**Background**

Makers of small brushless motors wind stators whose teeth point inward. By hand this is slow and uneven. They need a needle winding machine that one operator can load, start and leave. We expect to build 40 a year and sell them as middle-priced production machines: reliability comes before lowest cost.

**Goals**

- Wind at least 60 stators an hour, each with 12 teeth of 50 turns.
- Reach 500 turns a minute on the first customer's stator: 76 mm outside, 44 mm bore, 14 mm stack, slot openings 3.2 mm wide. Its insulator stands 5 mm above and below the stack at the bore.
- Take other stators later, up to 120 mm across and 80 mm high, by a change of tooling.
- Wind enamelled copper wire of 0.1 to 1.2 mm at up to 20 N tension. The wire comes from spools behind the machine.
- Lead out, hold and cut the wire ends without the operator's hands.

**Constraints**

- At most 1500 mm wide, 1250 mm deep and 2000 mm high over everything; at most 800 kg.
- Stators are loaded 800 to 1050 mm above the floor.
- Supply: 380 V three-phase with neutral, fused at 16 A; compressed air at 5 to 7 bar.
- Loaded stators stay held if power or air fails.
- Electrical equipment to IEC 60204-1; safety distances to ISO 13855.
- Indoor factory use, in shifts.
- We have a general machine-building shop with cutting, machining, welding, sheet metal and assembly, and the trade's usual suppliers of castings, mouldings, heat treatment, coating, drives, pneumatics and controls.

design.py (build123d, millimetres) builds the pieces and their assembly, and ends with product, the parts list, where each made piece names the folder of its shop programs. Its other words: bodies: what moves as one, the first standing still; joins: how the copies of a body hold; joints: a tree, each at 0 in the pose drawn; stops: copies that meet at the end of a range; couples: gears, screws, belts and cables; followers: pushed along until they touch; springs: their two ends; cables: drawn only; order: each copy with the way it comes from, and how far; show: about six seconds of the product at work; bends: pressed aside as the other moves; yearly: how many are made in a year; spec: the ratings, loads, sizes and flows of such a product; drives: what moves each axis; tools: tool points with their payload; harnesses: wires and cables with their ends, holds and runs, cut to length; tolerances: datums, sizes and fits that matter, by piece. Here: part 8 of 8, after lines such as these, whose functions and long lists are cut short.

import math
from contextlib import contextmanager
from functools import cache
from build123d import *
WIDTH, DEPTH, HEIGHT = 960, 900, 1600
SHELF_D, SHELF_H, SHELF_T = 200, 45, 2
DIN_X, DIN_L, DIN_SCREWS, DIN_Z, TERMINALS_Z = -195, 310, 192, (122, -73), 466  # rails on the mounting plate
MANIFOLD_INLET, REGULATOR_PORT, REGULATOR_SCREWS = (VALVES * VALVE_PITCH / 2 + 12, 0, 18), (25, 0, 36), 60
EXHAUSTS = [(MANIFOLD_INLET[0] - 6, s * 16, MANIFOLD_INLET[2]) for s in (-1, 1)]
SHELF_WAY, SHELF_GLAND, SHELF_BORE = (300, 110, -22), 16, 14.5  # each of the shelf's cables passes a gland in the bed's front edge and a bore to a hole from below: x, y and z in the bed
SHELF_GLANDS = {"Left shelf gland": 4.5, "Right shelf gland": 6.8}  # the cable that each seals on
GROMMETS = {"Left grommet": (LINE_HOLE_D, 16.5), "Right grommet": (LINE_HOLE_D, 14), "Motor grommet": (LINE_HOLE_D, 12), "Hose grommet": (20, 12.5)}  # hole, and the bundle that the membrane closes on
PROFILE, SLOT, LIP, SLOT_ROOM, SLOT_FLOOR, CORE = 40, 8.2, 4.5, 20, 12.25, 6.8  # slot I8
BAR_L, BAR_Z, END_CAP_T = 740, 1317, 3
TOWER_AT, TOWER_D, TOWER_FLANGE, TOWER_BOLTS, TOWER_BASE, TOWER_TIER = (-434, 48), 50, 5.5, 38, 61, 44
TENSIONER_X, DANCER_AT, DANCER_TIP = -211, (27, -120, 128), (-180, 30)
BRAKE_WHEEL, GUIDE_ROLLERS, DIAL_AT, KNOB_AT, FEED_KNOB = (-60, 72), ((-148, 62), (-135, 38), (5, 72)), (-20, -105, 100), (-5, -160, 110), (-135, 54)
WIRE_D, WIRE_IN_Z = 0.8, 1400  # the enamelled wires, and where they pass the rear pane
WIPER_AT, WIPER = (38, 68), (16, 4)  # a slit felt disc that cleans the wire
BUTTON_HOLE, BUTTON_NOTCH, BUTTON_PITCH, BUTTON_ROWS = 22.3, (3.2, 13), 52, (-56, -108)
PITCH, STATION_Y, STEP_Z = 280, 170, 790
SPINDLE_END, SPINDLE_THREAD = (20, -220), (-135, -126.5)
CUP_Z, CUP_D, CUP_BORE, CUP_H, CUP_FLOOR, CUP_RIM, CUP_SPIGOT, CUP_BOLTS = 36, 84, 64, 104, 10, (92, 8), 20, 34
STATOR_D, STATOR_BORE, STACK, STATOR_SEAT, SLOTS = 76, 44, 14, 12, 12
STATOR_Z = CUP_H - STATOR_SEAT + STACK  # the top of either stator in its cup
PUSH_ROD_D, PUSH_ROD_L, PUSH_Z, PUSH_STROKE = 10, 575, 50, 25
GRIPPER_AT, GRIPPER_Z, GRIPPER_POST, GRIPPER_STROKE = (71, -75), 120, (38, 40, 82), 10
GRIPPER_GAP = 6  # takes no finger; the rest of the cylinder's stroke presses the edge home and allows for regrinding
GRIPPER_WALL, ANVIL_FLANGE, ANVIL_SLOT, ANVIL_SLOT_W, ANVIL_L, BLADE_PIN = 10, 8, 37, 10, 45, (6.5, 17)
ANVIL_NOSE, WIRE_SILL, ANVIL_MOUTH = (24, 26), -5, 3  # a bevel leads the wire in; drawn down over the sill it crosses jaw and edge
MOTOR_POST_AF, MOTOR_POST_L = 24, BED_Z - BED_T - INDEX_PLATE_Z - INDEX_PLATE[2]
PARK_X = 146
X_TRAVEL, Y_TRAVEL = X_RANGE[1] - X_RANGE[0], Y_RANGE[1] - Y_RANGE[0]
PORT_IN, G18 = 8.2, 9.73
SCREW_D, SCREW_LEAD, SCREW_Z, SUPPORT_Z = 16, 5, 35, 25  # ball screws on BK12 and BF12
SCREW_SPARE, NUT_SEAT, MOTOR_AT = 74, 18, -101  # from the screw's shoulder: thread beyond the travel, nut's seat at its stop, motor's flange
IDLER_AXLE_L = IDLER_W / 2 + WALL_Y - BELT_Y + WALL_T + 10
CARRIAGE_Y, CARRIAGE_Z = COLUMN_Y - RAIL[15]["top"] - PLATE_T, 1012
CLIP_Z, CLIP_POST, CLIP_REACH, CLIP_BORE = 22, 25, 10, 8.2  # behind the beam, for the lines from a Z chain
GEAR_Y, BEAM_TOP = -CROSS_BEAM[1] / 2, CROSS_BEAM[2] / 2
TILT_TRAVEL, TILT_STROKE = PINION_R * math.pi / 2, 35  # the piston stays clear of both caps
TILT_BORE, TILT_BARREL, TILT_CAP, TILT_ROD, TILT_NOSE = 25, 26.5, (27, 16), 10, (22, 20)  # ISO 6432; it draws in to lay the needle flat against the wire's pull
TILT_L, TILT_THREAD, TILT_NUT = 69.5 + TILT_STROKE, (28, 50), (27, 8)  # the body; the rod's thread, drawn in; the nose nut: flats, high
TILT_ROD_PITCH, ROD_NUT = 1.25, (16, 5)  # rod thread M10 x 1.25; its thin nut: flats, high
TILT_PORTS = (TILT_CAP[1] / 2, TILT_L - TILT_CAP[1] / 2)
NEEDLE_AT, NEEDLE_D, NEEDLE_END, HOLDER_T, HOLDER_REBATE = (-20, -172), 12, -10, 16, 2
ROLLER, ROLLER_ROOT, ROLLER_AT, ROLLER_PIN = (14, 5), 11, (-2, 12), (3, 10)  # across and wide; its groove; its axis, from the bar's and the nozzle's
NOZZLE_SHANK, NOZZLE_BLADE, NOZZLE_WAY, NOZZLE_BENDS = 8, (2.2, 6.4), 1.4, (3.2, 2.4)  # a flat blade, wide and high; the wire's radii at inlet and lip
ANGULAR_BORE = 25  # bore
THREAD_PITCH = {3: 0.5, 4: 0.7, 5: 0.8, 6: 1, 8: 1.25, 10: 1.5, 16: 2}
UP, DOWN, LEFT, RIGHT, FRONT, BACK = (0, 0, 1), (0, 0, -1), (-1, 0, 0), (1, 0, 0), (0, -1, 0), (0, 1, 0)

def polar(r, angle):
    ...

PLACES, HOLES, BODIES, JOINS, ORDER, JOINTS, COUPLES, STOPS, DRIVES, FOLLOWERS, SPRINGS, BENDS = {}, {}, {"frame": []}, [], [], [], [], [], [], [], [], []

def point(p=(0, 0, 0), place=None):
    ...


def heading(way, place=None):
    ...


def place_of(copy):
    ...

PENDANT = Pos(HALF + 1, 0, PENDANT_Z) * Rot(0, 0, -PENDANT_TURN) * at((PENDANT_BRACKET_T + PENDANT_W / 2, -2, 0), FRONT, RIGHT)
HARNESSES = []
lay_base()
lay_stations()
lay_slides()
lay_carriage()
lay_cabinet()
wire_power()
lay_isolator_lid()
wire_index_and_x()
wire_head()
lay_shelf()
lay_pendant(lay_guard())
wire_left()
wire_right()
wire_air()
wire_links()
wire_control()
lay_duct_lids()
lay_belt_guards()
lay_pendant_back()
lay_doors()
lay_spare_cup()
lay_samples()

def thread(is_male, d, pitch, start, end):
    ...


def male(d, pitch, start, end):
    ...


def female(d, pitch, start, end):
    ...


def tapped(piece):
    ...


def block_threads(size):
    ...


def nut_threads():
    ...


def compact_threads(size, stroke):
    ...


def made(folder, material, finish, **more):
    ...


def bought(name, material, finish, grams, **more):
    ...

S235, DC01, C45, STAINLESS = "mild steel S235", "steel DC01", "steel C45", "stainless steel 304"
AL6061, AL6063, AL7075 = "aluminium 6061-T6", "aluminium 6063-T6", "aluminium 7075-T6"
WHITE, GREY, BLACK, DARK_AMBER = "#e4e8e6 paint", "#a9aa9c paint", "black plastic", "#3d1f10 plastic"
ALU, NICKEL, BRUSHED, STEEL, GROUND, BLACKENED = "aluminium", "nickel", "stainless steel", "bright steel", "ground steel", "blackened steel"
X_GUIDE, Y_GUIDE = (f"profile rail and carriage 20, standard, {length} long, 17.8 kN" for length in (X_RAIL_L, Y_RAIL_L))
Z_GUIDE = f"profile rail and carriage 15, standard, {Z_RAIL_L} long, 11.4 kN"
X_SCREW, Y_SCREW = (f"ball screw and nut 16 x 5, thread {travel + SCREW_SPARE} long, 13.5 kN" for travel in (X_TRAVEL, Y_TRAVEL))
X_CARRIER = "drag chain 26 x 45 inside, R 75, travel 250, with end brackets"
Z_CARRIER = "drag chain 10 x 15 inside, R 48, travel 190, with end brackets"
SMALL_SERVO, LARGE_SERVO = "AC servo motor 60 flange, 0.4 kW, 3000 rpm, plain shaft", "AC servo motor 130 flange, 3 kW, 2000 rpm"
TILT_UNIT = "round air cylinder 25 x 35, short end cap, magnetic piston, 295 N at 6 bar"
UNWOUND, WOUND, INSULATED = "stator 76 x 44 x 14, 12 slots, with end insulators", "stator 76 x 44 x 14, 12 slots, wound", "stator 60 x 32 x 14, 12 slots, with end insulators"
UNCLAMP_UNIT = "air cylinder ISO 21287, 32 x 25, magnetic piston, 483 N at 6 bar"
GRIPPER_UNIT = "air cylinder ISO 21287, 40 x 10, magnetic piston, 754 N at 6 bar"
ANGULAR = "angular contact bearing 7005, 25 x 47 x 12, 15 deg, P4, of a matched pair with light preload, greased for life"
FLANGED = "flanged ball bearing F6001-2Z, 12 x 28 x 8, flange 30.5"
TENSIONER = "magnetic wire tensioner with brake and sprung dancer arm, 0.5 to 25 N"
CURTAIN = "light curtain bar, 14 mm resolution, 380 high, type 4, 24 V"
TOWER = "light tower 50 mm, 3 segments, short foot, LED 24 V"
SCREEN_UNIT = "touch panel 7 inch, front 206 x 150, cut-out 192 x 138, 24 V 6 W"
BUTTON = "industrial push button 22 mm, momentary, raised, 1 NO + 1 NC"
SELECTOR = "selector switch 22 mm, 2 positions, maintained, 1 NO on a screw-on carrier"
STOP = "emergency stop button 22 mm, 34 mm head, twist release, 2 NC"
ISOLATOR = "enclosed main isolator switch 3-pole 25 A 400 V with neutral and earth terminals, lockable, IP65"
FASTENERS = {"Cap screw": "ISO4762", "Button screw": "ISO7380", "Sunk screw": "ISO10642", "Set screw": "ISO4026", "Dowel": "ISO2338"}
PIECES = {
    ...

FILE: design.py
    "Side pane tape": bought("self-adhesive foam tape 6 x 5, soft (5 kPa), 342 long", "EPDM foam", "black rubber", 2),
    "Window rail": made("window_rail", AL6063, ALU),
    "Door rail": made("door_rail", AL6063, ALU),
    "Window stile": made("window_stile", AL6063, ALU),
    "Hinge stile": made("hinge_stile", AL6063, ALU),
    "Handle stile": made("handle_stile", AL6063, ALU),
    "Window strap": made("window_strap", STAINLESS, BRUSHED),
    "Curtain strap": made("curtain_strap", STAINLESS, BRUSHED),
    "Lamp bracket": made("lamp_bracket", STAINLESS, BRUSHED),
    "Corner bracket": bought("corner bracket 40 x 40 for slot 8, die-cast", "aluminium", ALU, 35),
    "End cap": bought("screw-on end cap for profile 40 x 40, die-cast", "zinc", "black paint", 28),
    "Door switch": bought("coded magnetic safety switch 24 V, 2 NC, with holding magnet 30 N", "pa6", BLACK, 70),
    "Door magnet": bought("coded actuator for a magnetic safety switch", "pa6", BLACK, 14),
    "Door handle": bought("bow handle, holes 110 apart", "pa6", BLACK, 35),
    "Curtain bar": bought(CURTAIN, "aluminium", "#e2a91c paint", 400, threads=tapped("Curtain bar")),
    "Curtain window": bought(CURTAIN, "acrylic", BLACK, 12),
    "Curtain cap": bought(CURTAIN, "pa6", BLACK, 8),
    "Lamp housing": bought("LED work lamp 576 long, 24 V 16 W", "aluminium", "#c9cbcb paint", 450, threads=tapped("Lamp housing")),
    "Lamp tube": bought("LED work lamp 576 long, 24 V 16 W", "pc", "white plastic", 60),
    "Tower base": bought(TOWER, "abs", "white plastic", 110),
    "Tower green tier": bought(TOWER, "pc", "#0b8a32 plastic", 45),
    "Tower amber tier": bought(TOWER, "pc", "#f2570f plastic", 45),
    "Tower red tier": bought(TOWER, "pc", "#f02a3c plastic", 45),
    "Tensioner": bought(TENSIONER, "aluminium", "#ececec paint", 1300),
    "Tensioner dial": bought(TENSIONER, "abs", BLACK, 30),
    "Tensioner knob": bought(TENSIONER, "abs", BLACK, 4),
    "Tensioner wheel": bought(TENSIONER, "aluminium", ALU, 60),
    "Tensioner roller": bought(TENSIONER, "ceramic", "#ecc4c4 plastic", 6),
    "Felt wiper": bought(TENSIONER, "felt", "white felt", 0.3),
    "Dancer arm": bought(TENSIONER, "stainless steel", "blackened steel", 35),
    "Eyelet": bought("ceramic wire eyelet 6 x 3, flanged", "ceramic", "#e8a0b4 plastic", 1),
    "Pendant box": made("pendant_box", DC01, GREY),
    "Pendant back": made("pendant_back", DC01, GREY),
    "Pendant bracket": made("pendant_bracket", S235, GREY),
    "Screen housing": bought(SCREEN_UNIT, "pc-abs v0", "#26262a plastic", 720, threads=tapped("Screen housing")),
    "Screen glass": bought(SCREEN_UNIT, "glass", "#2a3fc4 plastic", 53),
    "Screen clamp": bought(SCREEN_UNIT, "mild steel", "zinc steel", 40),
    "Legend plate": bought("legend plate 30 x 45 for a 22 mm device", "abs", BLACK, 2),
    "Stop disc": bought("yellow disc 60 for an emergency stop", "abs", "#e3c018 plastic", 3),
    "Button barrel": bought(BUTTON, "pa66", "chrome", 12, threads=male(22, 1.5, -1, -14)),
    "Button nut": bought(BUTTON, "pa66", "grey plastic", 3, threads=female(22, 1.5, -2, -7)),
    "Button contacts": bought(BUTTON, "pa66", "grey plastic", 30),
    "Green cap": bought(BUTTON, "pc", "#11965c plastic", 2.5),
    "Red cap": bought(BUTTON, "pc", "#cf2630 plastic", 2.5),
    "Yellow cap": bought(BUTTON, "pc", "#dca818 plastic", 2.5),
    "Selector barrel": bought(SELECTOR, "pa6", BLACK, 12, threads=male(22, 1.5, -2, -16)),
    "Selector contacts": bought(SELECTOR, "pa6", "grey plastic", 22, threads=female(22, 1.5, 0, -15)),
    "Selector knob": bought(SELECTOR, "pa6", BLACK, 7),
    "Stop barrel": bought(STOP, "pa66", BLACK, 12, threads=male(22, 1.5, -1, -16)),
    "Stop contacts": bought(STOP, "pa66", "grey plastic", 30, threads=female(22, 1.5, 0, -15)),
    "Stop knob": bought(STOP, "pa66", "#cf2630 plastic", 14),

    "Lamp switch": bought("push switch 12 mm with rubber boot, 24 V", "pa66", BLACK, 8, threads=male(12, 0.75, 0, -10)),
    "Lamp switch nut": bought("push switch 12 mm with rubber boot, 24 V", "brass", "zinc steel", 2, threads=female(12, 0.75, 0, -3)),
    "Conduit gland": bought("conduit gland M20 for corrugated conduit 18", "pa6", "white plastic", 14, threads=male(20, 1.5, 0, -10)),
    "Conduit gland nut": bought("conduit gland M20 for corrugated conduit 18", "pa6", "white plastic", 2, threads=female(20, 1.5, 0, -4)),
    "Large servo drive": bought("servo drive 3 kW, 400 V, 11.9 A, with safe torque off, safe brake output and braking resistor, 110 x 260 x 200", "aluminium and plastics", "dark grey plastic", 3700),
    "Small servo drive": bought("servo drive 0.4 kW, 230 V, 2.8 A, with safe torque off, 40 x 168 x 170", "aluminium and plastics", "dark grey plastic", 1000),
    "DIN rail": bought(f"DIN rail 35 x 7.5, {DIN_L} long", "mild steel", "zinc steel", 110),
    "Wiring duct": bought("slotted wiring duct 40 x 60, 260 long", "pvc", "light grey plastic", 65),
    "Duct lid": bought("lid for wiring duct 40, 260 long", "pvc", "light grey plastic", 25),
    **{piece: bought(f"push-in membrane grommet for a hole of {hole}, IP54", "rubber EPDM", "black rubber", 4) for piece, (hole, _) in GROMMETS.items()},
    **{piece: bought(f"two-hole saddle clamp {piece.split()[-1]}, rubber-lined, for M4", "mild steel", "zinc steel", 14) for piece in PLACES if piece.startswith("Saddle clamp")},
    "Head grommet": bought("slit diaphragm grommet with sleeve for a hole of 80, IP54", "rubber EPDM", "black rubber", 38),
    "Panel bush": bought("snap bushing for a hole of 30", "pa66", BLACK, 1),
    "Neck bush": bought("snap bushing for a hole of 22", "pa66", BLACK, 1),
    "Roof bush": bought("snap bushing for a hole of 10", "pa66", BLACK, 1),
    "Cable gland": bought("cable gland M20 x 1.5 for 7 to 13", "pa6", "light grey plastic", 9, threads=male(20, 1.5, 0, -9)),
    "Hose gland": bought("cable gland M20 x 1.5 for 5 to 9", "pa6", "light grey plastic", 10, threads=male(20, 1.5, 0, -9)),
    **{piece: bought(f"cable gland M16 x 1.5, IP68, closed on a cable of {d}", "pa6", "light grey plastic", 7, threads=male(SHELF_GLAND, 1.5, 0, -8)) for piece, d in SHELF_GLANDS.items()},
    "Lead gland": bought("cable gland M20 x 1.5 with reducing seal for 3 to 6", "pa6", "light grey plastic", 10, threads=male(20, 1.5, 0, -9)),
    "Tie mount": bought("adhesive cable tie mount 19 x 19", "pa66", BLACK, 0.8),
    "Standoff": bought("hexagon stand-off M4 x 25, male and female", "brass", NICKEL, 6, threads=male(4, 0.7, 0, -6) + female(4, 0.7, CLIP_POST, CLIP_POST - 8)),
    "Cable clip": bought("P-clip 8, nylon, for M4", "pa66", BLACK, 1),
    "Breaker": bought("circuit breaker 3-pole C16 400 V, rail clip", "pa66", "white plastic", 350),
    "Control breaker": bought("circuit breaker 1-pole C6 230 V, rail clip", "pa66", "white plastic", 120),
    "Mains filter": bought("mains filter 3-phase and neutral 16 A 400 V, rail clip", "mild steel", "zinc steel", 700, threads=tapped("Mains filter")),
    "Contactor": bought("contactor 3-pole 18 A 400 V, coil 24 V, mirror contact, rail clip", "pa66", "grey plastic", 380),
    "Power supply": bought("slim rail power supply 24 V 10 A 240 W, rail clip", "aluminium", ALU, 600),
    "Controller": bought("motion controller for 4 axes, 16 in, 16 out (12 on a supply terminal of their own), RS-485, 24 V, rail clip", "pc-abs v0", "dark grey plastic", 520),
    "Input module": bought("PLC input module, 16 in, RS-485, 24 V, rail clip", "pc-abs v0", "dark grey plastic", 210),
    "Safety relay": bought("safety relay 24 V, two channels, 10 ms, with instant and timed outputs, rail clip", "pa66", "yellow plastic", 190),
    "Terminal row": bought("three-level terminal blocks 2.5 mm2, row of 50 with plug-in bridges: +24V on the lowest level of 6 to 48, each way fused 1 A; 0V on the middle level of 12 to 27; 49 and 50 earth; rail clip",
                           "pa66", "grey plastic", 440),
    "Power terminals": bought("distribution terminal blocks 4 mm2, row of 12 with four clamps each, bridges and earth, rail clip", "pa66", "grey plastic", 180),
    "Earth bar": bought("earth bar, 6 screw terminals to 6 mm2", "brass", "brass", 60),
    "Valve manifold": bought("valve manifold, four 5/3 closed-centre and two 5/2 double solenoid valves 24 V 1 W, push-in 6 and 4, D-sub plug", "aluminium", ALU, 1050,
                             threads=[thread(False, G18, 0.907, port, Vector(port) - (8, 0, 0)) for port in EXHAUSTS]),
    "Silencer": bought("exhaust silencer G1/8, sintered", "sintered bronze", "bronze", 8, threads=male(G18, 0.907, 0, -6)),
    "Filter regulator": bought("filter-regulator G1/4 with lockable shut-off, soft-start dump valve, gauge and pressure switch 24 V", "aluminium", "grey plastic", 520),
    "Filter fan": bought("screw-on filter fan 204 x 204, 160 m3/h, 230 V 30 W", "abs", "light grey plastic", 1300),
    "Outlet filter": bought("screw-on outlet filter 204 x 204", "abs", "light grey plastic", 290),
    "Isolator front": bought(ISOLATOR, "pc", "#e3c018 plastic", 95),
    "Isolator knob": bought(ISOLATOR, "pa66", "#cf2630 plastic", 20),
    "Isolator contacts": bought(ISOLATOR, "pa66", "grey plastic", 160),
    "Isolator box": bought(ISOLATOR, "pc", "light grey plastic", 240, threads=tapped("Isolator box")),
    "Station riser": made("station_riser", S235, NICKEL),
    "Station plate": made("station_plate", S235, NICKEL),
    "Apron": made("apron", STAINLESS, BRUSHED),
    "Cartridge": made("cartridge", C45, NICKEL),
    "Bearing cap": made("bearing_cap", AL6061, "black anodised"),
    "Spindle": made("spindle", C45, STEEL, threads=male(ANGULAR_BORE, 1.5, *SPINDLE_THREAD)),
    "Spindle spacer": made("spindle_spacer", C45, STEEL),
    "Spindle pulley": made("spindle_pulley", AL6061, ALU),
    "Pulley flange": made("pulley_flange", "aluminium 5052-H32", ALU),
    "Index flag": made("index_flag", S235, BLACKENED),
    "Locking assembly": bought("locking assembly 20 x 47, 270 N m", "steel", STEEL, 203),
    "Motor pulley": made("motor_pulley", AL7075, "black anodised"),
    "Index belt": bought("timing belt round-tooth 8 mm, 20 wide, endless, 576 long, 72 teeth", "rubber", "black rubber", 55, flexible=True),
    "Index motor plate": made("index_motor_plate", S235, BLACKENED),
    "Left belt guard": made("left_belt_guard", DC01, WHITE),
    "Right belt guard": made("right_belt_guard", DC01, WHITE),
    "Motor post": made("motor_post", C45, BLACKENED, threads=male(10, 1.5, MOTOR_POST_L + 3, MOTOR_POST_L + 15)),
    "Cup": made("cup", C45, NICKEL),
    "Spare cup": made("spare_cup", C45, NICKEL),
    "Jaw": made("jaw", C45, NICKEL),
    "Jaw spring": bought("compression spring 0.8 x 6 x 22 free, 3 N/mm", "spring steel", STEEL, 1),
    "Jaw pin": {"bought": "ISO2338 4x24", "finish": GROUND},
    "Lead pin": {"bought": "ISO2338 3x18", "finish": GROUND},
    "Stator": bought("stator stack 76 x 44 x 14, 12 slots", "electrical steel", "#4a4644 paint", 190, prop=True),
    "Unwound stator": bought(UNWOUND, "electrical steel", "#4a4644 paint", 190, prop=True),
    "Black insulator": bought(UNWOUND, "pa66", BLACK, 10, prop=True),
    "Wound stator": bought(WOUND, "electrical steel", STEEL, 190, prop=True),
    "Coil former": bought(WOUND, "pa66", BLACK, 8, prop=True),
    "Coils": bought(WOUND, "copper", "copper", 80, prop=True),
    "Insulated stator": bought(INSULATED, "electrical steel", "#4a4644 paint", 135, prop=True),
    "White insulator": bought(INSULATED, "pa66", "#efe8dc plastic", 7, prop=True),
    "Push rod": made("push_rod", C45, "chrome", threads=male(8, 1.25, -2.5, -12)),
    "Rod block": made("rod_block", AL6061, ALU),
    "Rod bush": bought("sintered bronze bush 10 x 14 x 16", "sintered bronze", "bronze", 8),
    "Finger": made("finger", C45, NICKEL),
    "Left cylinder wall": made("left_cylinder_wall", AL6061, ALU),
    "Right cylinder wall": made("right_cylinder_wall", AL6061, ALU),
    "Unclamp cylinder": bought(UNCLAMP_UNIT, "aluminium", ALU, 294, threads=compact_threads(32, PUSH_STROKE)),
    "Unclamp cylinder rod": bought(UNCLAMP_UNIT, "stainless steel", "chrome", 52, threads=female(8, 1.25, 7, -7)),
    "Gripper cylinder": bought(GRIPPER_UNIT, "aluminium", ALU, 320, threads=compact_threads(40, GRIPPER_STROKE)),
    "Gripper cylinder rod": bought(GRIPPER_UNIT, "stainless steel", "chrome", 55, threads=female(8, 1.25, 7, -7)),
    "Speed control": bought("speed control elbow G1/8, push-in 6", "pbt", "white plastic", 18, threads=male(G18, 0.907, 0, -5)),
    "Small speed control": bought("speed control elbow G1/8, push-in 4", "pbt", "white plastic", 14, threads=male(G18, 0.907, 0, -5)),
    "Band switch": bought("cylinder reed switch with band clamp for bore 25, 24 V, with lead", "pa66", BLACK, 9, flexible=True),
    "Reed switch": bought("cylinder reed switch for C-slot 4, 24 V, with clamp screw and lead", "pa66", BLACK, 1),
    "Hose sleeve": made("hose_sleeve", "acetal (POM)", "white plastic"),
    "Gripper post": made("gripper_post", AL6061, "#8d8f90 anodised"),
    "Gripper bracket": made("gripper_bracket", AL6061, ALU),
    "Anvil": made("anvil", "tool steel O1", STEEL),
    "Blade": made("blade", "tool steel O1", STEEL, threads=male(8, 1.25, -2.5, -12)),
    "Grip jaw": made("grip_jaw", "tool steel O1", GROUND),
    "Grip spring": bought("die spring for a hole of 8, rectangular wire, extra heavy, 20 free, 108 N/mm, 4 of travel", "spring steel", "#6b4a2b paint", 4),
    "Grip pin": {"bought": "ISO2338 2.5x14", "finish": GROUND},
    "Blade pin": {"bought": "ISO2338 3x6", "finish": GROUND},
    "Rail riser": made("rail_riser", S235, BLACKENED),
    "Saddle": made("saddle", S235, BLACKENED),
    "Drive bracket": made("drive_bracket", S235, BLACKENED),
    "Support pad": made("support_pad", S235, BLACKENED),
    "X nut bracket": made("x_nut_bracket", S235, BLACKENED),
    "Y nut bracket": made("y_nut_bracket", S235, BLACKENED),
    "X chain bracket": made("x_chain_bracket", DC01, "black paint"),
    "X rail": bought(X_GUIDE, "bearing steel", GROUND, 1150),
    "X block": bought(X_GUIDE, "bearing steel", GROUND, 300, threads=block_threads(20)),
    "Grease nipple M6": bought("cone grease nipple M6, straight", "mild steel", "zinc steel", 3, threads=male(6, 1, 0, -5.5)),
    "Grease nipple M4": bought("cone grease nipple M4 for a rail block 15", "brass", "zinc steel", 1, threads=male(4, 0.7, 0, -4)),
    "Angled grease nipple": bought("cone grease nipple M6, 90 degrees", "mild steel", "zinc steel", 7, threads=male(6, 1, 0, -5.5)),
    "Y rail": bought(Y_GUIDE, "bearing steel", GROUND, 885),
    "Y block": bought(Y_GUIDE, "bearing steel", GROUND, 300, threads=block_threads(20)),
    "X ball screw": bought(X_SCREW, "bearing steel", STEEL, 525, threads=male(SCREW_D, SCREW_LEAD, 0, X_TRAVEL + SCREW_SPARE) + male(12, 1, -32, -44)),
    "X ball nut": bought(X_SCREW, "bearing steel", STEEL, 220, threads=nut_threads()),
    "Y ball screw": bought(Y_SCREW, "bearing steel", STEEL, 410, threads=male(SCREW_D, SCREW_LEAD, 0, Y_TRAVEL + SCREW_SPARE) + male(12, 1, -32, -44)),
    "Y ball nut": bought(Y_SCREW, "bearing steel", STEEL, 220, threads=nut_threads()),
    "Fixed support": bought("fixed screw support BK12, block 60 x 43, axis 25 high", "steel C45", BLACKENED, 361),
    "Fixed support rings": bought("fixed screw support BK12, block 60 x 43, axis 25 high", "bearing steel", GROUND, 39),
    "Free support": bought("free screw support BF12, block 60 x 43, axis 25 high", "steel C45", BLACKENED, 258),
    "Free support bearing": bought("free screw support BF12, block 60 x 43, axis 25 high", "bearing steel", GROUND, 20),
    "Screw buffer": made("screw_buffer", "rubber PU", "black rubber"),
    "Bellows coupling": bought("bellows coupling 4.5 N m, 32 x 40, bores 14 and 10, clamp hubs", "aluminium", ALU, 55),
    "Lock nut M12": bought("precision lock nut M12 x 1, 22 x 8, with locking screw", "steel C45", BLACKENED, 14, threads=female(12, 1, 0, 8)),
    "Lock nut M25": bought("slotted lock nut KMK 5, M25 x 1.5, 38 x 9, with locking screw", "steel C45", BLACKENED, 40, threads=female(25, 1.5, 0, 9)),
    "Slide motor": bought(SMALL_SERVO, "aluminium and steel", "black paint", 1131),
    "Slide motor shaft": bought(SMALL_SERVO, "steel C45", STEEL, 169),
    "Stroke motor": bought(LARGE_SERVO + ", brake", "aluminium and steel", "black paint", 11484),
    "Stroke motor shaft": bought(LARGE_SERVO + ", brake", "steel C45", STEEL, 1200),
    "Index motor": bought(LARGE_SERVO, "aluminium and steel", "black paint", 9570),
    "Index motor shaft": bought(LARGE_SERVO, "steel C45", STEEL, 1100),
    "X chain": bought(X_CARRIER, "pa6 glass filled", "#33363a plastic", 250),
    "X chain foot": bought(X_CARRIER, "pa6 glass filled", "#33363a plastic", 15),
    "Table": made("table", S235, NICKEL),
    "Left cheek": made("left_cheek", S235, BLACKENED),
    "Right cheek": made("right_cheek", S235, BLACKENED),
    "Motor wall": made("motor_wall", S235, BLACKENED),
    "Top plate": made("top_plate", S235, BLACKENED),
    "Idler plate": made("idler_plate", S235, "#78807a paint"),
    "Idler pulley": made("idler_pulley", AL7075, ALU),
    "Idler flange": made("idler_flange", AL6061, ALU),
    "Idler axle": made("idler_axle", C45, BLACKENED, threads=male(12, 1, 9.5 - IDLER_AXLE_L, -IDLER_AXLE_L)),
    "Idler spacer": made("idler_spacer", C45, STEEL),
    "Idler collar": made("idler_collar", C45, STEEL),
    "Stroke pulley": made("stroke_pulley", AL7075, "black anodised"),
    "Pulley guard": made("pulley_guard", DC01, "black paint"),
    "Stroke belt": bought("timing belt round-tooth 5 mm, 25 wide, endless, 840 long, 168 teeth", "rubber", "black rubber", 71, flexible=True),
    "Stroke buffer": made("stroke_buffer", "rubber PU", "black rubber"),
    "Stop block": made("stop_block", S235, BLACKENED),
    "Z rail": bought(Z_GUIDE, "bearing steel", GROUND, 625),
    "Z block": bought(Z_GUIDE, "bearing steel", GROUND, 180, threads=block_threads(15)),
    "Z chain": bought(Z_CARRIER, "pa6 glass filled", "#4b525a plastic", 66),
    "Z chain end": bought(Z_CARRIER, "pa6 glass filled", "#4b525a plastic", 7, threads=tapped("Z chain end")),
    "Chain angle": made("chain_angle", DC01, "black paint"),
    "Sensor holder": made("sensor_holder", AL6061, "black anodised", threads=tapped("Sensor holder")),
    "Home sensor": bought("inductive sensor M8, 2 mm, PNP, 24 V", "brass", "chrome", 15, threads=male(8, 1, 0, 45)),
    "Belt sensor": bought("flat inductive sensor 27 x 10 x 6, 3 mm, PNP, 24 V, with lead", "zinc", "black paint", 12),
    "Sensor nut": {"bought": "ISO4035 M8x1", "finish": NICKEL},
    "Jack nut": {"bought": "ISO4035 M8", "finish": NICKEL},
    "Nut M3": {"bought": "ISO4032 M3", "finish": NICKEL},
    "Carriage plate": made("carriage_plate", AL7075, ALU),
    "Belt clamp": made("belt_clamp", AL7075, "black anodised"),
    "Stop dog": made("stop_dog", AL7075, "black anodised"),
    "Belt jaw": made("belt_jaw", AL7075, "black anodised"),
    "Chain tab": made("chain_tab", DC01, "zinc steel"),
    "Cross beam": made("cross_beam", AL7075, ALU),
    "Tilt shaft": made("tilt_shaft", C45, STEEL, threads=male(12, 1, GEAR_Y - 0.5, GEAR_Y - 9)),
    "Pinion key": bought("parallel key DIN 6885 A 4 x 4 x 10", "steel C45", STEEL, 1),
    "Pinion": made("pinion", C45, STEEL),
    "Pinion spacer": made("pinion_spacer", C45, STEEL),
    "Rack": made("rack", C45, STEEL),
    "Rack guide": made("rack_guide", "cast iron", STEEL),
    "Cylinder mount": made("cylinder_mount", AL6061, ALU),
    "Tilt cylinder": bought(TILT_UNIT, "stainless steel 304 and aluminium", ALU, 165,
                            threads=male(TILT_NOSE[0], 1.5, 0, TILT_NOSE[1]) + [thread(False, G18, 0.907, (0, TILT_CAP[0] / 2, -z), (0, TILT_CAP[0] / 2 - 6, -z)) for z in TILT_PORTS]),
    "Tilt cylinder rod": bought(TILT_UNIT, "stainless steel", "chrome", 95, threads=male(TILT_ROD, TILT_ROD_PITCH, *TILT_THREAD)),
    "Rod nut": {"bought": "ISO4035 M10x1.25", "finish": NICKEL},
    "Stop nut": {"bought": "ISO4035 M6", "finish": NICKEL},
    "Nose nut": bought("mounting nut M22 x 1.5 for ISO 6432 cylinders, 27 across flats", "mild steel", "zinc steel", 16, threads=female(TILT_NOSE[0], 1.5, 0, TILT_NUT[1])),
    "Washer M8": {"bought": "ISO7089 M8"},
    "Needle arm": made("needle_arm", AL7075, "#aeb1b3 anodised"),
    "Needle holder": made("needle_holder", AL7075, ALU),
    "Needle bar": made("needle_bar", "tool steel O1", "chrome"),
    "Nozzle": bought("flat winding nozzle 2.2 x 6.4, shank 8, for wire to 1.2, all edges of its way rounded and polished", "tungsten carbide", STEEL, 10),
    "Needle roller": bought("ceramic wire guide roller 14 x 5, bore 3, polished vee groove", "ceramic", "#e8a0b4 plastic", 2),
    "Roller pin": {"bought": "ISO2338 3x10", "finish": GROUND},
    "Bearing 6001 outer ring": {"bought": "BEARING 6001"},
    "Bearing 6001 inner ring": {"bought": "BEARING 6001"},
    "Bearing F6001 outer ring": bought(FLANGED, "bearing steel 100Cr6", GROUND, 16),
    "Bearing F6001 inner ring": bought(FLANGED, "bearing steel 100Cr6", GROUND, 7),
    "Bearing 7005 outer ring": bought(ANGULAR, "bearing steel 100Cr6", GROUND, 35),
    "Bearing 7005 inner ring": bought(ANGULAR, "bearing steel 100Cr6 ring and rolling elements, cage", GROUND, 43),
    "Shaft seal": bought("rotary shaft seal 32 x 47 x 7, NBR, with dust lip", "rubber NBR", "black rubber", 10),
    **{piece: bought(f"cover strip for slot 8, {piece.split()[-1]} long", "pvc", BLACK, round(0.027 * int(piece.split()[-1]))) for piece in PLACES if piece.startswith("Slot cover")},
    **{f"Slot nut M{d}": bought(f"T-slot nut with spring clip for profile, slot 8, M{d}, steel", "mild steel", "zinc steel", 14, threads=female(d, THREAD_PITCH[d], 1.2, -6.4)) for d in (5, 6)},
    **{f"Diamond pin {d}x{length}": bought(f"diamond locating pin {d} x {length}, hardened, shank m6, head g6", "bearing steel", GROUND, grams) for d, length, grams in ((6, 16, 3), (8, 20, 7), (8, 24, 8))},
    **{piece: {"bought": piece.replace(kind, standard), "finish": GROUND if kind == "Dowel" else NICKEL} for piece in PLACES for kind, standard in FASTENERS.items() if piece.startswith(kind)},
}

OVER_CUP = {"x axis": -PARK_X - NEEDLE_AT[0], "y axis": STATION_Y - CARRIAGE_Y - NEEDLE_AT[1]}
STATOR_TOP = STEP_Z + CUP_Z + STATOR_Z - CARRIAGE_Z
WIRE_GAP_Y = GRIPPER_AT[1] + GRIPPER_WALL + ANVIL_SLOT - GRIPPER_GAP / 2
ABOVE, BELOW, SWING = STATOR_TOP + 12, STATOR_TOP - STACK - 12, 360 / SLOTS  # a stroke of 38: the cups swing while the blade is beyond the collars
SHOW = [({"left unclamp": PUSH_STROKE, "right unclamp": PUSH_STROKE}, 0.4), ({"left unclamp": 0, "right unclamp": 0}, 0.4), (OVER_CUP, 0.7), ({"z axis": ABOVE}, 0.3)]
for layer in (6, 8):
    SHOW += [({"x axis": OVER_CUP["x axis"] + layer}, 0.1), ({"z axis": BELOW, "dancer 1": 8, "dancer 2": 8}, 0.2), ({"index 1": SWING}, 0.2),
             ({"z axis": ABOVE, "dancer 1": 0, "dancer 2": 0}, 0.2), ({"index 1": 0}, 0.2)]
SHOW += [({"z axis": -40}, 0.2), ({"index 1": 180, "rack 1": TILT_TRAVEL, "rack 2": TILT_TRAVEL}, 0.5),
         ({"x axis": GRIPPER_AT[0] + 25 - PARK_X, "y axis": OVER_CUP["y axis"] + WIRE_GAP_Y, "gripper 1": -GRIPPER_GAP, "gripper 2": -GRIPPER_GAP}, 0.4),
         ({"z axis": STEP_Z + GRIPPER_Z + WIRE_SILL - 8 - CARRIAGE_Z}, 0.2), ({"gripper 1": 0, "gripper 2": 0}, 0.2), ({"z axis": 0}, 0.2), ({"x axis": 0, "y axis": 0, "index 1": 360, "rack 1": 0, "rack 2": 0}, 0.5)]


def winding_wire(n):
    """The enamelled wire: from the rear pane through the wiper, once round the brake wheel, and over the rollers and the dancer down to the needle's eyelet, roller and nozzle."""
    base = Vector(TENSIONER_X + DANCER_AT[0] + (n - 1) * PITCH, DEPTH / 2, BAR_Z + PROFILE / 2)
    tip, eyelet, roller, nozzle = (place_of(copy).position for copy in (f"Tensioner roller-{4 * n}", f"Eyelet-{n}", f"Needle roller-{n}", f"Nozzle-{n}"))
    meets, leaves = (roller + (x, 0, z) for x, z in (polar((ROLLER_ROOT + WIRE_D) / 2, angle) for angle in (182, 232)))
    taut, along, inlet = (eyelet - tip - (0, -8, 0)).normalized(), (meets - eyelet).normalized(), nozzle + (NEEDLE_AT[0] + WIRE_D / 2 + NOZZLE_BENDS[0], 0, 0)

    def on_wheel(middle, radius, angle, sense, aside=0):
        return ["frame", tuple(base + (aside, *middle) + (0, *polar(radius + WIRE_D / 2, angle))), (0, *polar(sense, angle + 90))]

    last, second, first = GUIDE_ROLLERS
    return {"d": WIRE_D, "finish": "copper", "through": [
        *[["frame", (base.X, y, WIRE_IN_Z), FRONT] for y in (DEPTH, DEPTH - PROFILE, base.Y + WIPER_AT[0])],
        on_wheel(first, 7, 250, -1), *[on_wheel(BRAKE_WHEEL, 24, 55 + 90 * k, 1, 0.5 * k - 1) for k in range(6)],
        *[on_wheel(second, 7, angle, -1) for angle in (305, 240, 180)], *[on_wheel(last, 7, angle, 1) for angle in (0, 57)],
        [f"dancer {n}", tuple(tip + (0, *polar(8, 57))), (0, *polar(1, 147))], [f"dancer {n}", tuple(tip + (0, -8, 0)), DOWN],
        [f"dancer {n}", tuple(tip + (1, -8, -10)), tuple(taut)],
        *[[f"tilt {n}", tuple(spot), tuple(way)] for spot, way in ((eyelet + (0, 0, 4), taut), (eyelet + along * 3, along), (meets, along), (leaves, (0.8, 0, -0.6)), (inlet, RIGHT), (nozzle, RIGHT))]]}


product = {
    "name": "Two-station stator needle winding machine",
    "yearly": 40,
    "pieces": PIECES,
    "bodies": BODIES,
    "joins": JOINS,
    "joints": JOINTS,
    "stops": STOPS,
    "couples": COUPLES,
    "followers": FOLLOWERS,
    "springs": SPRINGS,
    "bends": BENDS,
    "drives": DRIVES,
    # Cups, jaws, needle arms, bars and nozzles are the tooling for the stator of 76 x 44 x 14; another stator gets its own set on the same seats.
    "tools": [{"on": f"Nozzle-{n}", "at": point(place=place_of(f"Nozzle-{n}")), "payload_kg": 2.5} for n in (1, 2)]  # wire tension
    + [{"on": f"Cup-{n}", "at": point((0, 0, CUP_H), place_of(f"Cup-{n}")), "payload_kg": 8} for n in (1, 2)],  # a stator of 130 x 100
    # Supply 380 V, 3 phases, neutral and earth, 11.5 A: isolator, breaker 16 A, filter, two contactors in series, then the drives.
    #   Stroke motor (3 kW, brake 24 V) and index motor (3 kW): large drives. X and Y motors (400 W): small drives on 220 V. Each has a screened motor and encoder cable.
    #   Filter fan and 24 V supply: 220 V, behind the control breaker.
    #   Earth: from the bar on the mounting plate to frame, bed, filter, supply and drives; on to the motors in their cables, to the pendant box in its conduit, and from the frame to each cabinet door.
    # Supply 24 V, 10 A: controller, the drives' logic and the brake; over the terminal row's fuses the input module, screen, buttons, home and belt sensors, cylinder switches, valves, work lamp and tower lamp.
    #   On the terminal row one plug-in bridge joins all +24 V terminals and one all 0 V; link wires join the devices that lie in series, and 0 V to earth.
    #   Guard relay: the curtain and both guard doors. It opens the drives' quick-stop input and both poles of the solenoids at once, and safe torque off 0.05 s later, which also sets the brake. The mains stay on.
    #   Stop relay: both stops and three cabinet doors, reset at the pendant. It drops the guard relay and dumps the air at once, and opens both contactors 0.2 s later.
    # Air 6 bar: filter-regulator with shut-off and dump valve, manifold, and two hoses to each of the six cylinders; the exhaust leaves by two silencers.
    #   Without current the unclamp and tilt valves shut both lines, so that their cylinders stand and open jaws stay open; the grippers' valves stay as they are and keep the wires.
    "cables": [winding_wire(1), winding_wire(2)],  # the work, not wiring
    "harnesses": HARNESSES,
    "order": ORDER,
    "tolerances": {"together": [["Y nut bracket", "Table"]]},
    "show": [{"move": move, "seconds": seconds} for move, seconds in SHOW],
    "spec": {
        "size": [None, DEPTH + SHELF_D, HEIGHT + TOWER_BASE + 3 * TOWER_TIER],
        "grams": 680000,
        "volts": 380, "watts": 6800,
        "mates": [["Motor wall-1", "servo 130 input"], ["Index motor plate-1", "servo 130 input"], ["Drive bracket-1", "servo 60 input"],
                  ["Rail riser-1", "rail bed 20"], ["Left cheek-1", "rail bed 15"], ["Tensioner bar-1", "slot I8"], ["Cylinder mount-1", "mini bracket 25"],  # ISO 6432: bores 20 and 25 share the nose M22 x 1.5
                  ["Pendant box-1", "22 hole", point((0, BUTTON_ROWS[0], 0), PENDANT), heading(UP, PENDANT)]],
        "work": [{"drive": "rack 1", "by": "fluid", "out": "tilt 1", "travel": 89.9, "newtons": 3100, "rated": 247},
                 {"drive": "gripper 1", "by": "fluid", "out": "gripper 1", "travel": GRIPPER_GAP, "newtons": 600, "rated": 750}],  # grips and cuts copper wire of 1.2
        "flows": [{"of": "air", "bar": 6, "bore": 5, "in": point((2 - REGULATOR_PORT[0], *REGULATOR_PORT[1:]), place_of("Filter regulator-1")), "out": point((0, 0, MANIFOLD_INLET[2]), place_of("Valve manifold-1"))}],
        "loads": [{"on": "Nozzle-1", "newtons": 25, "way": RIGHT}, {"on": "Shelf-1", "newtons": 200, "way": DOWN}],
    },
}
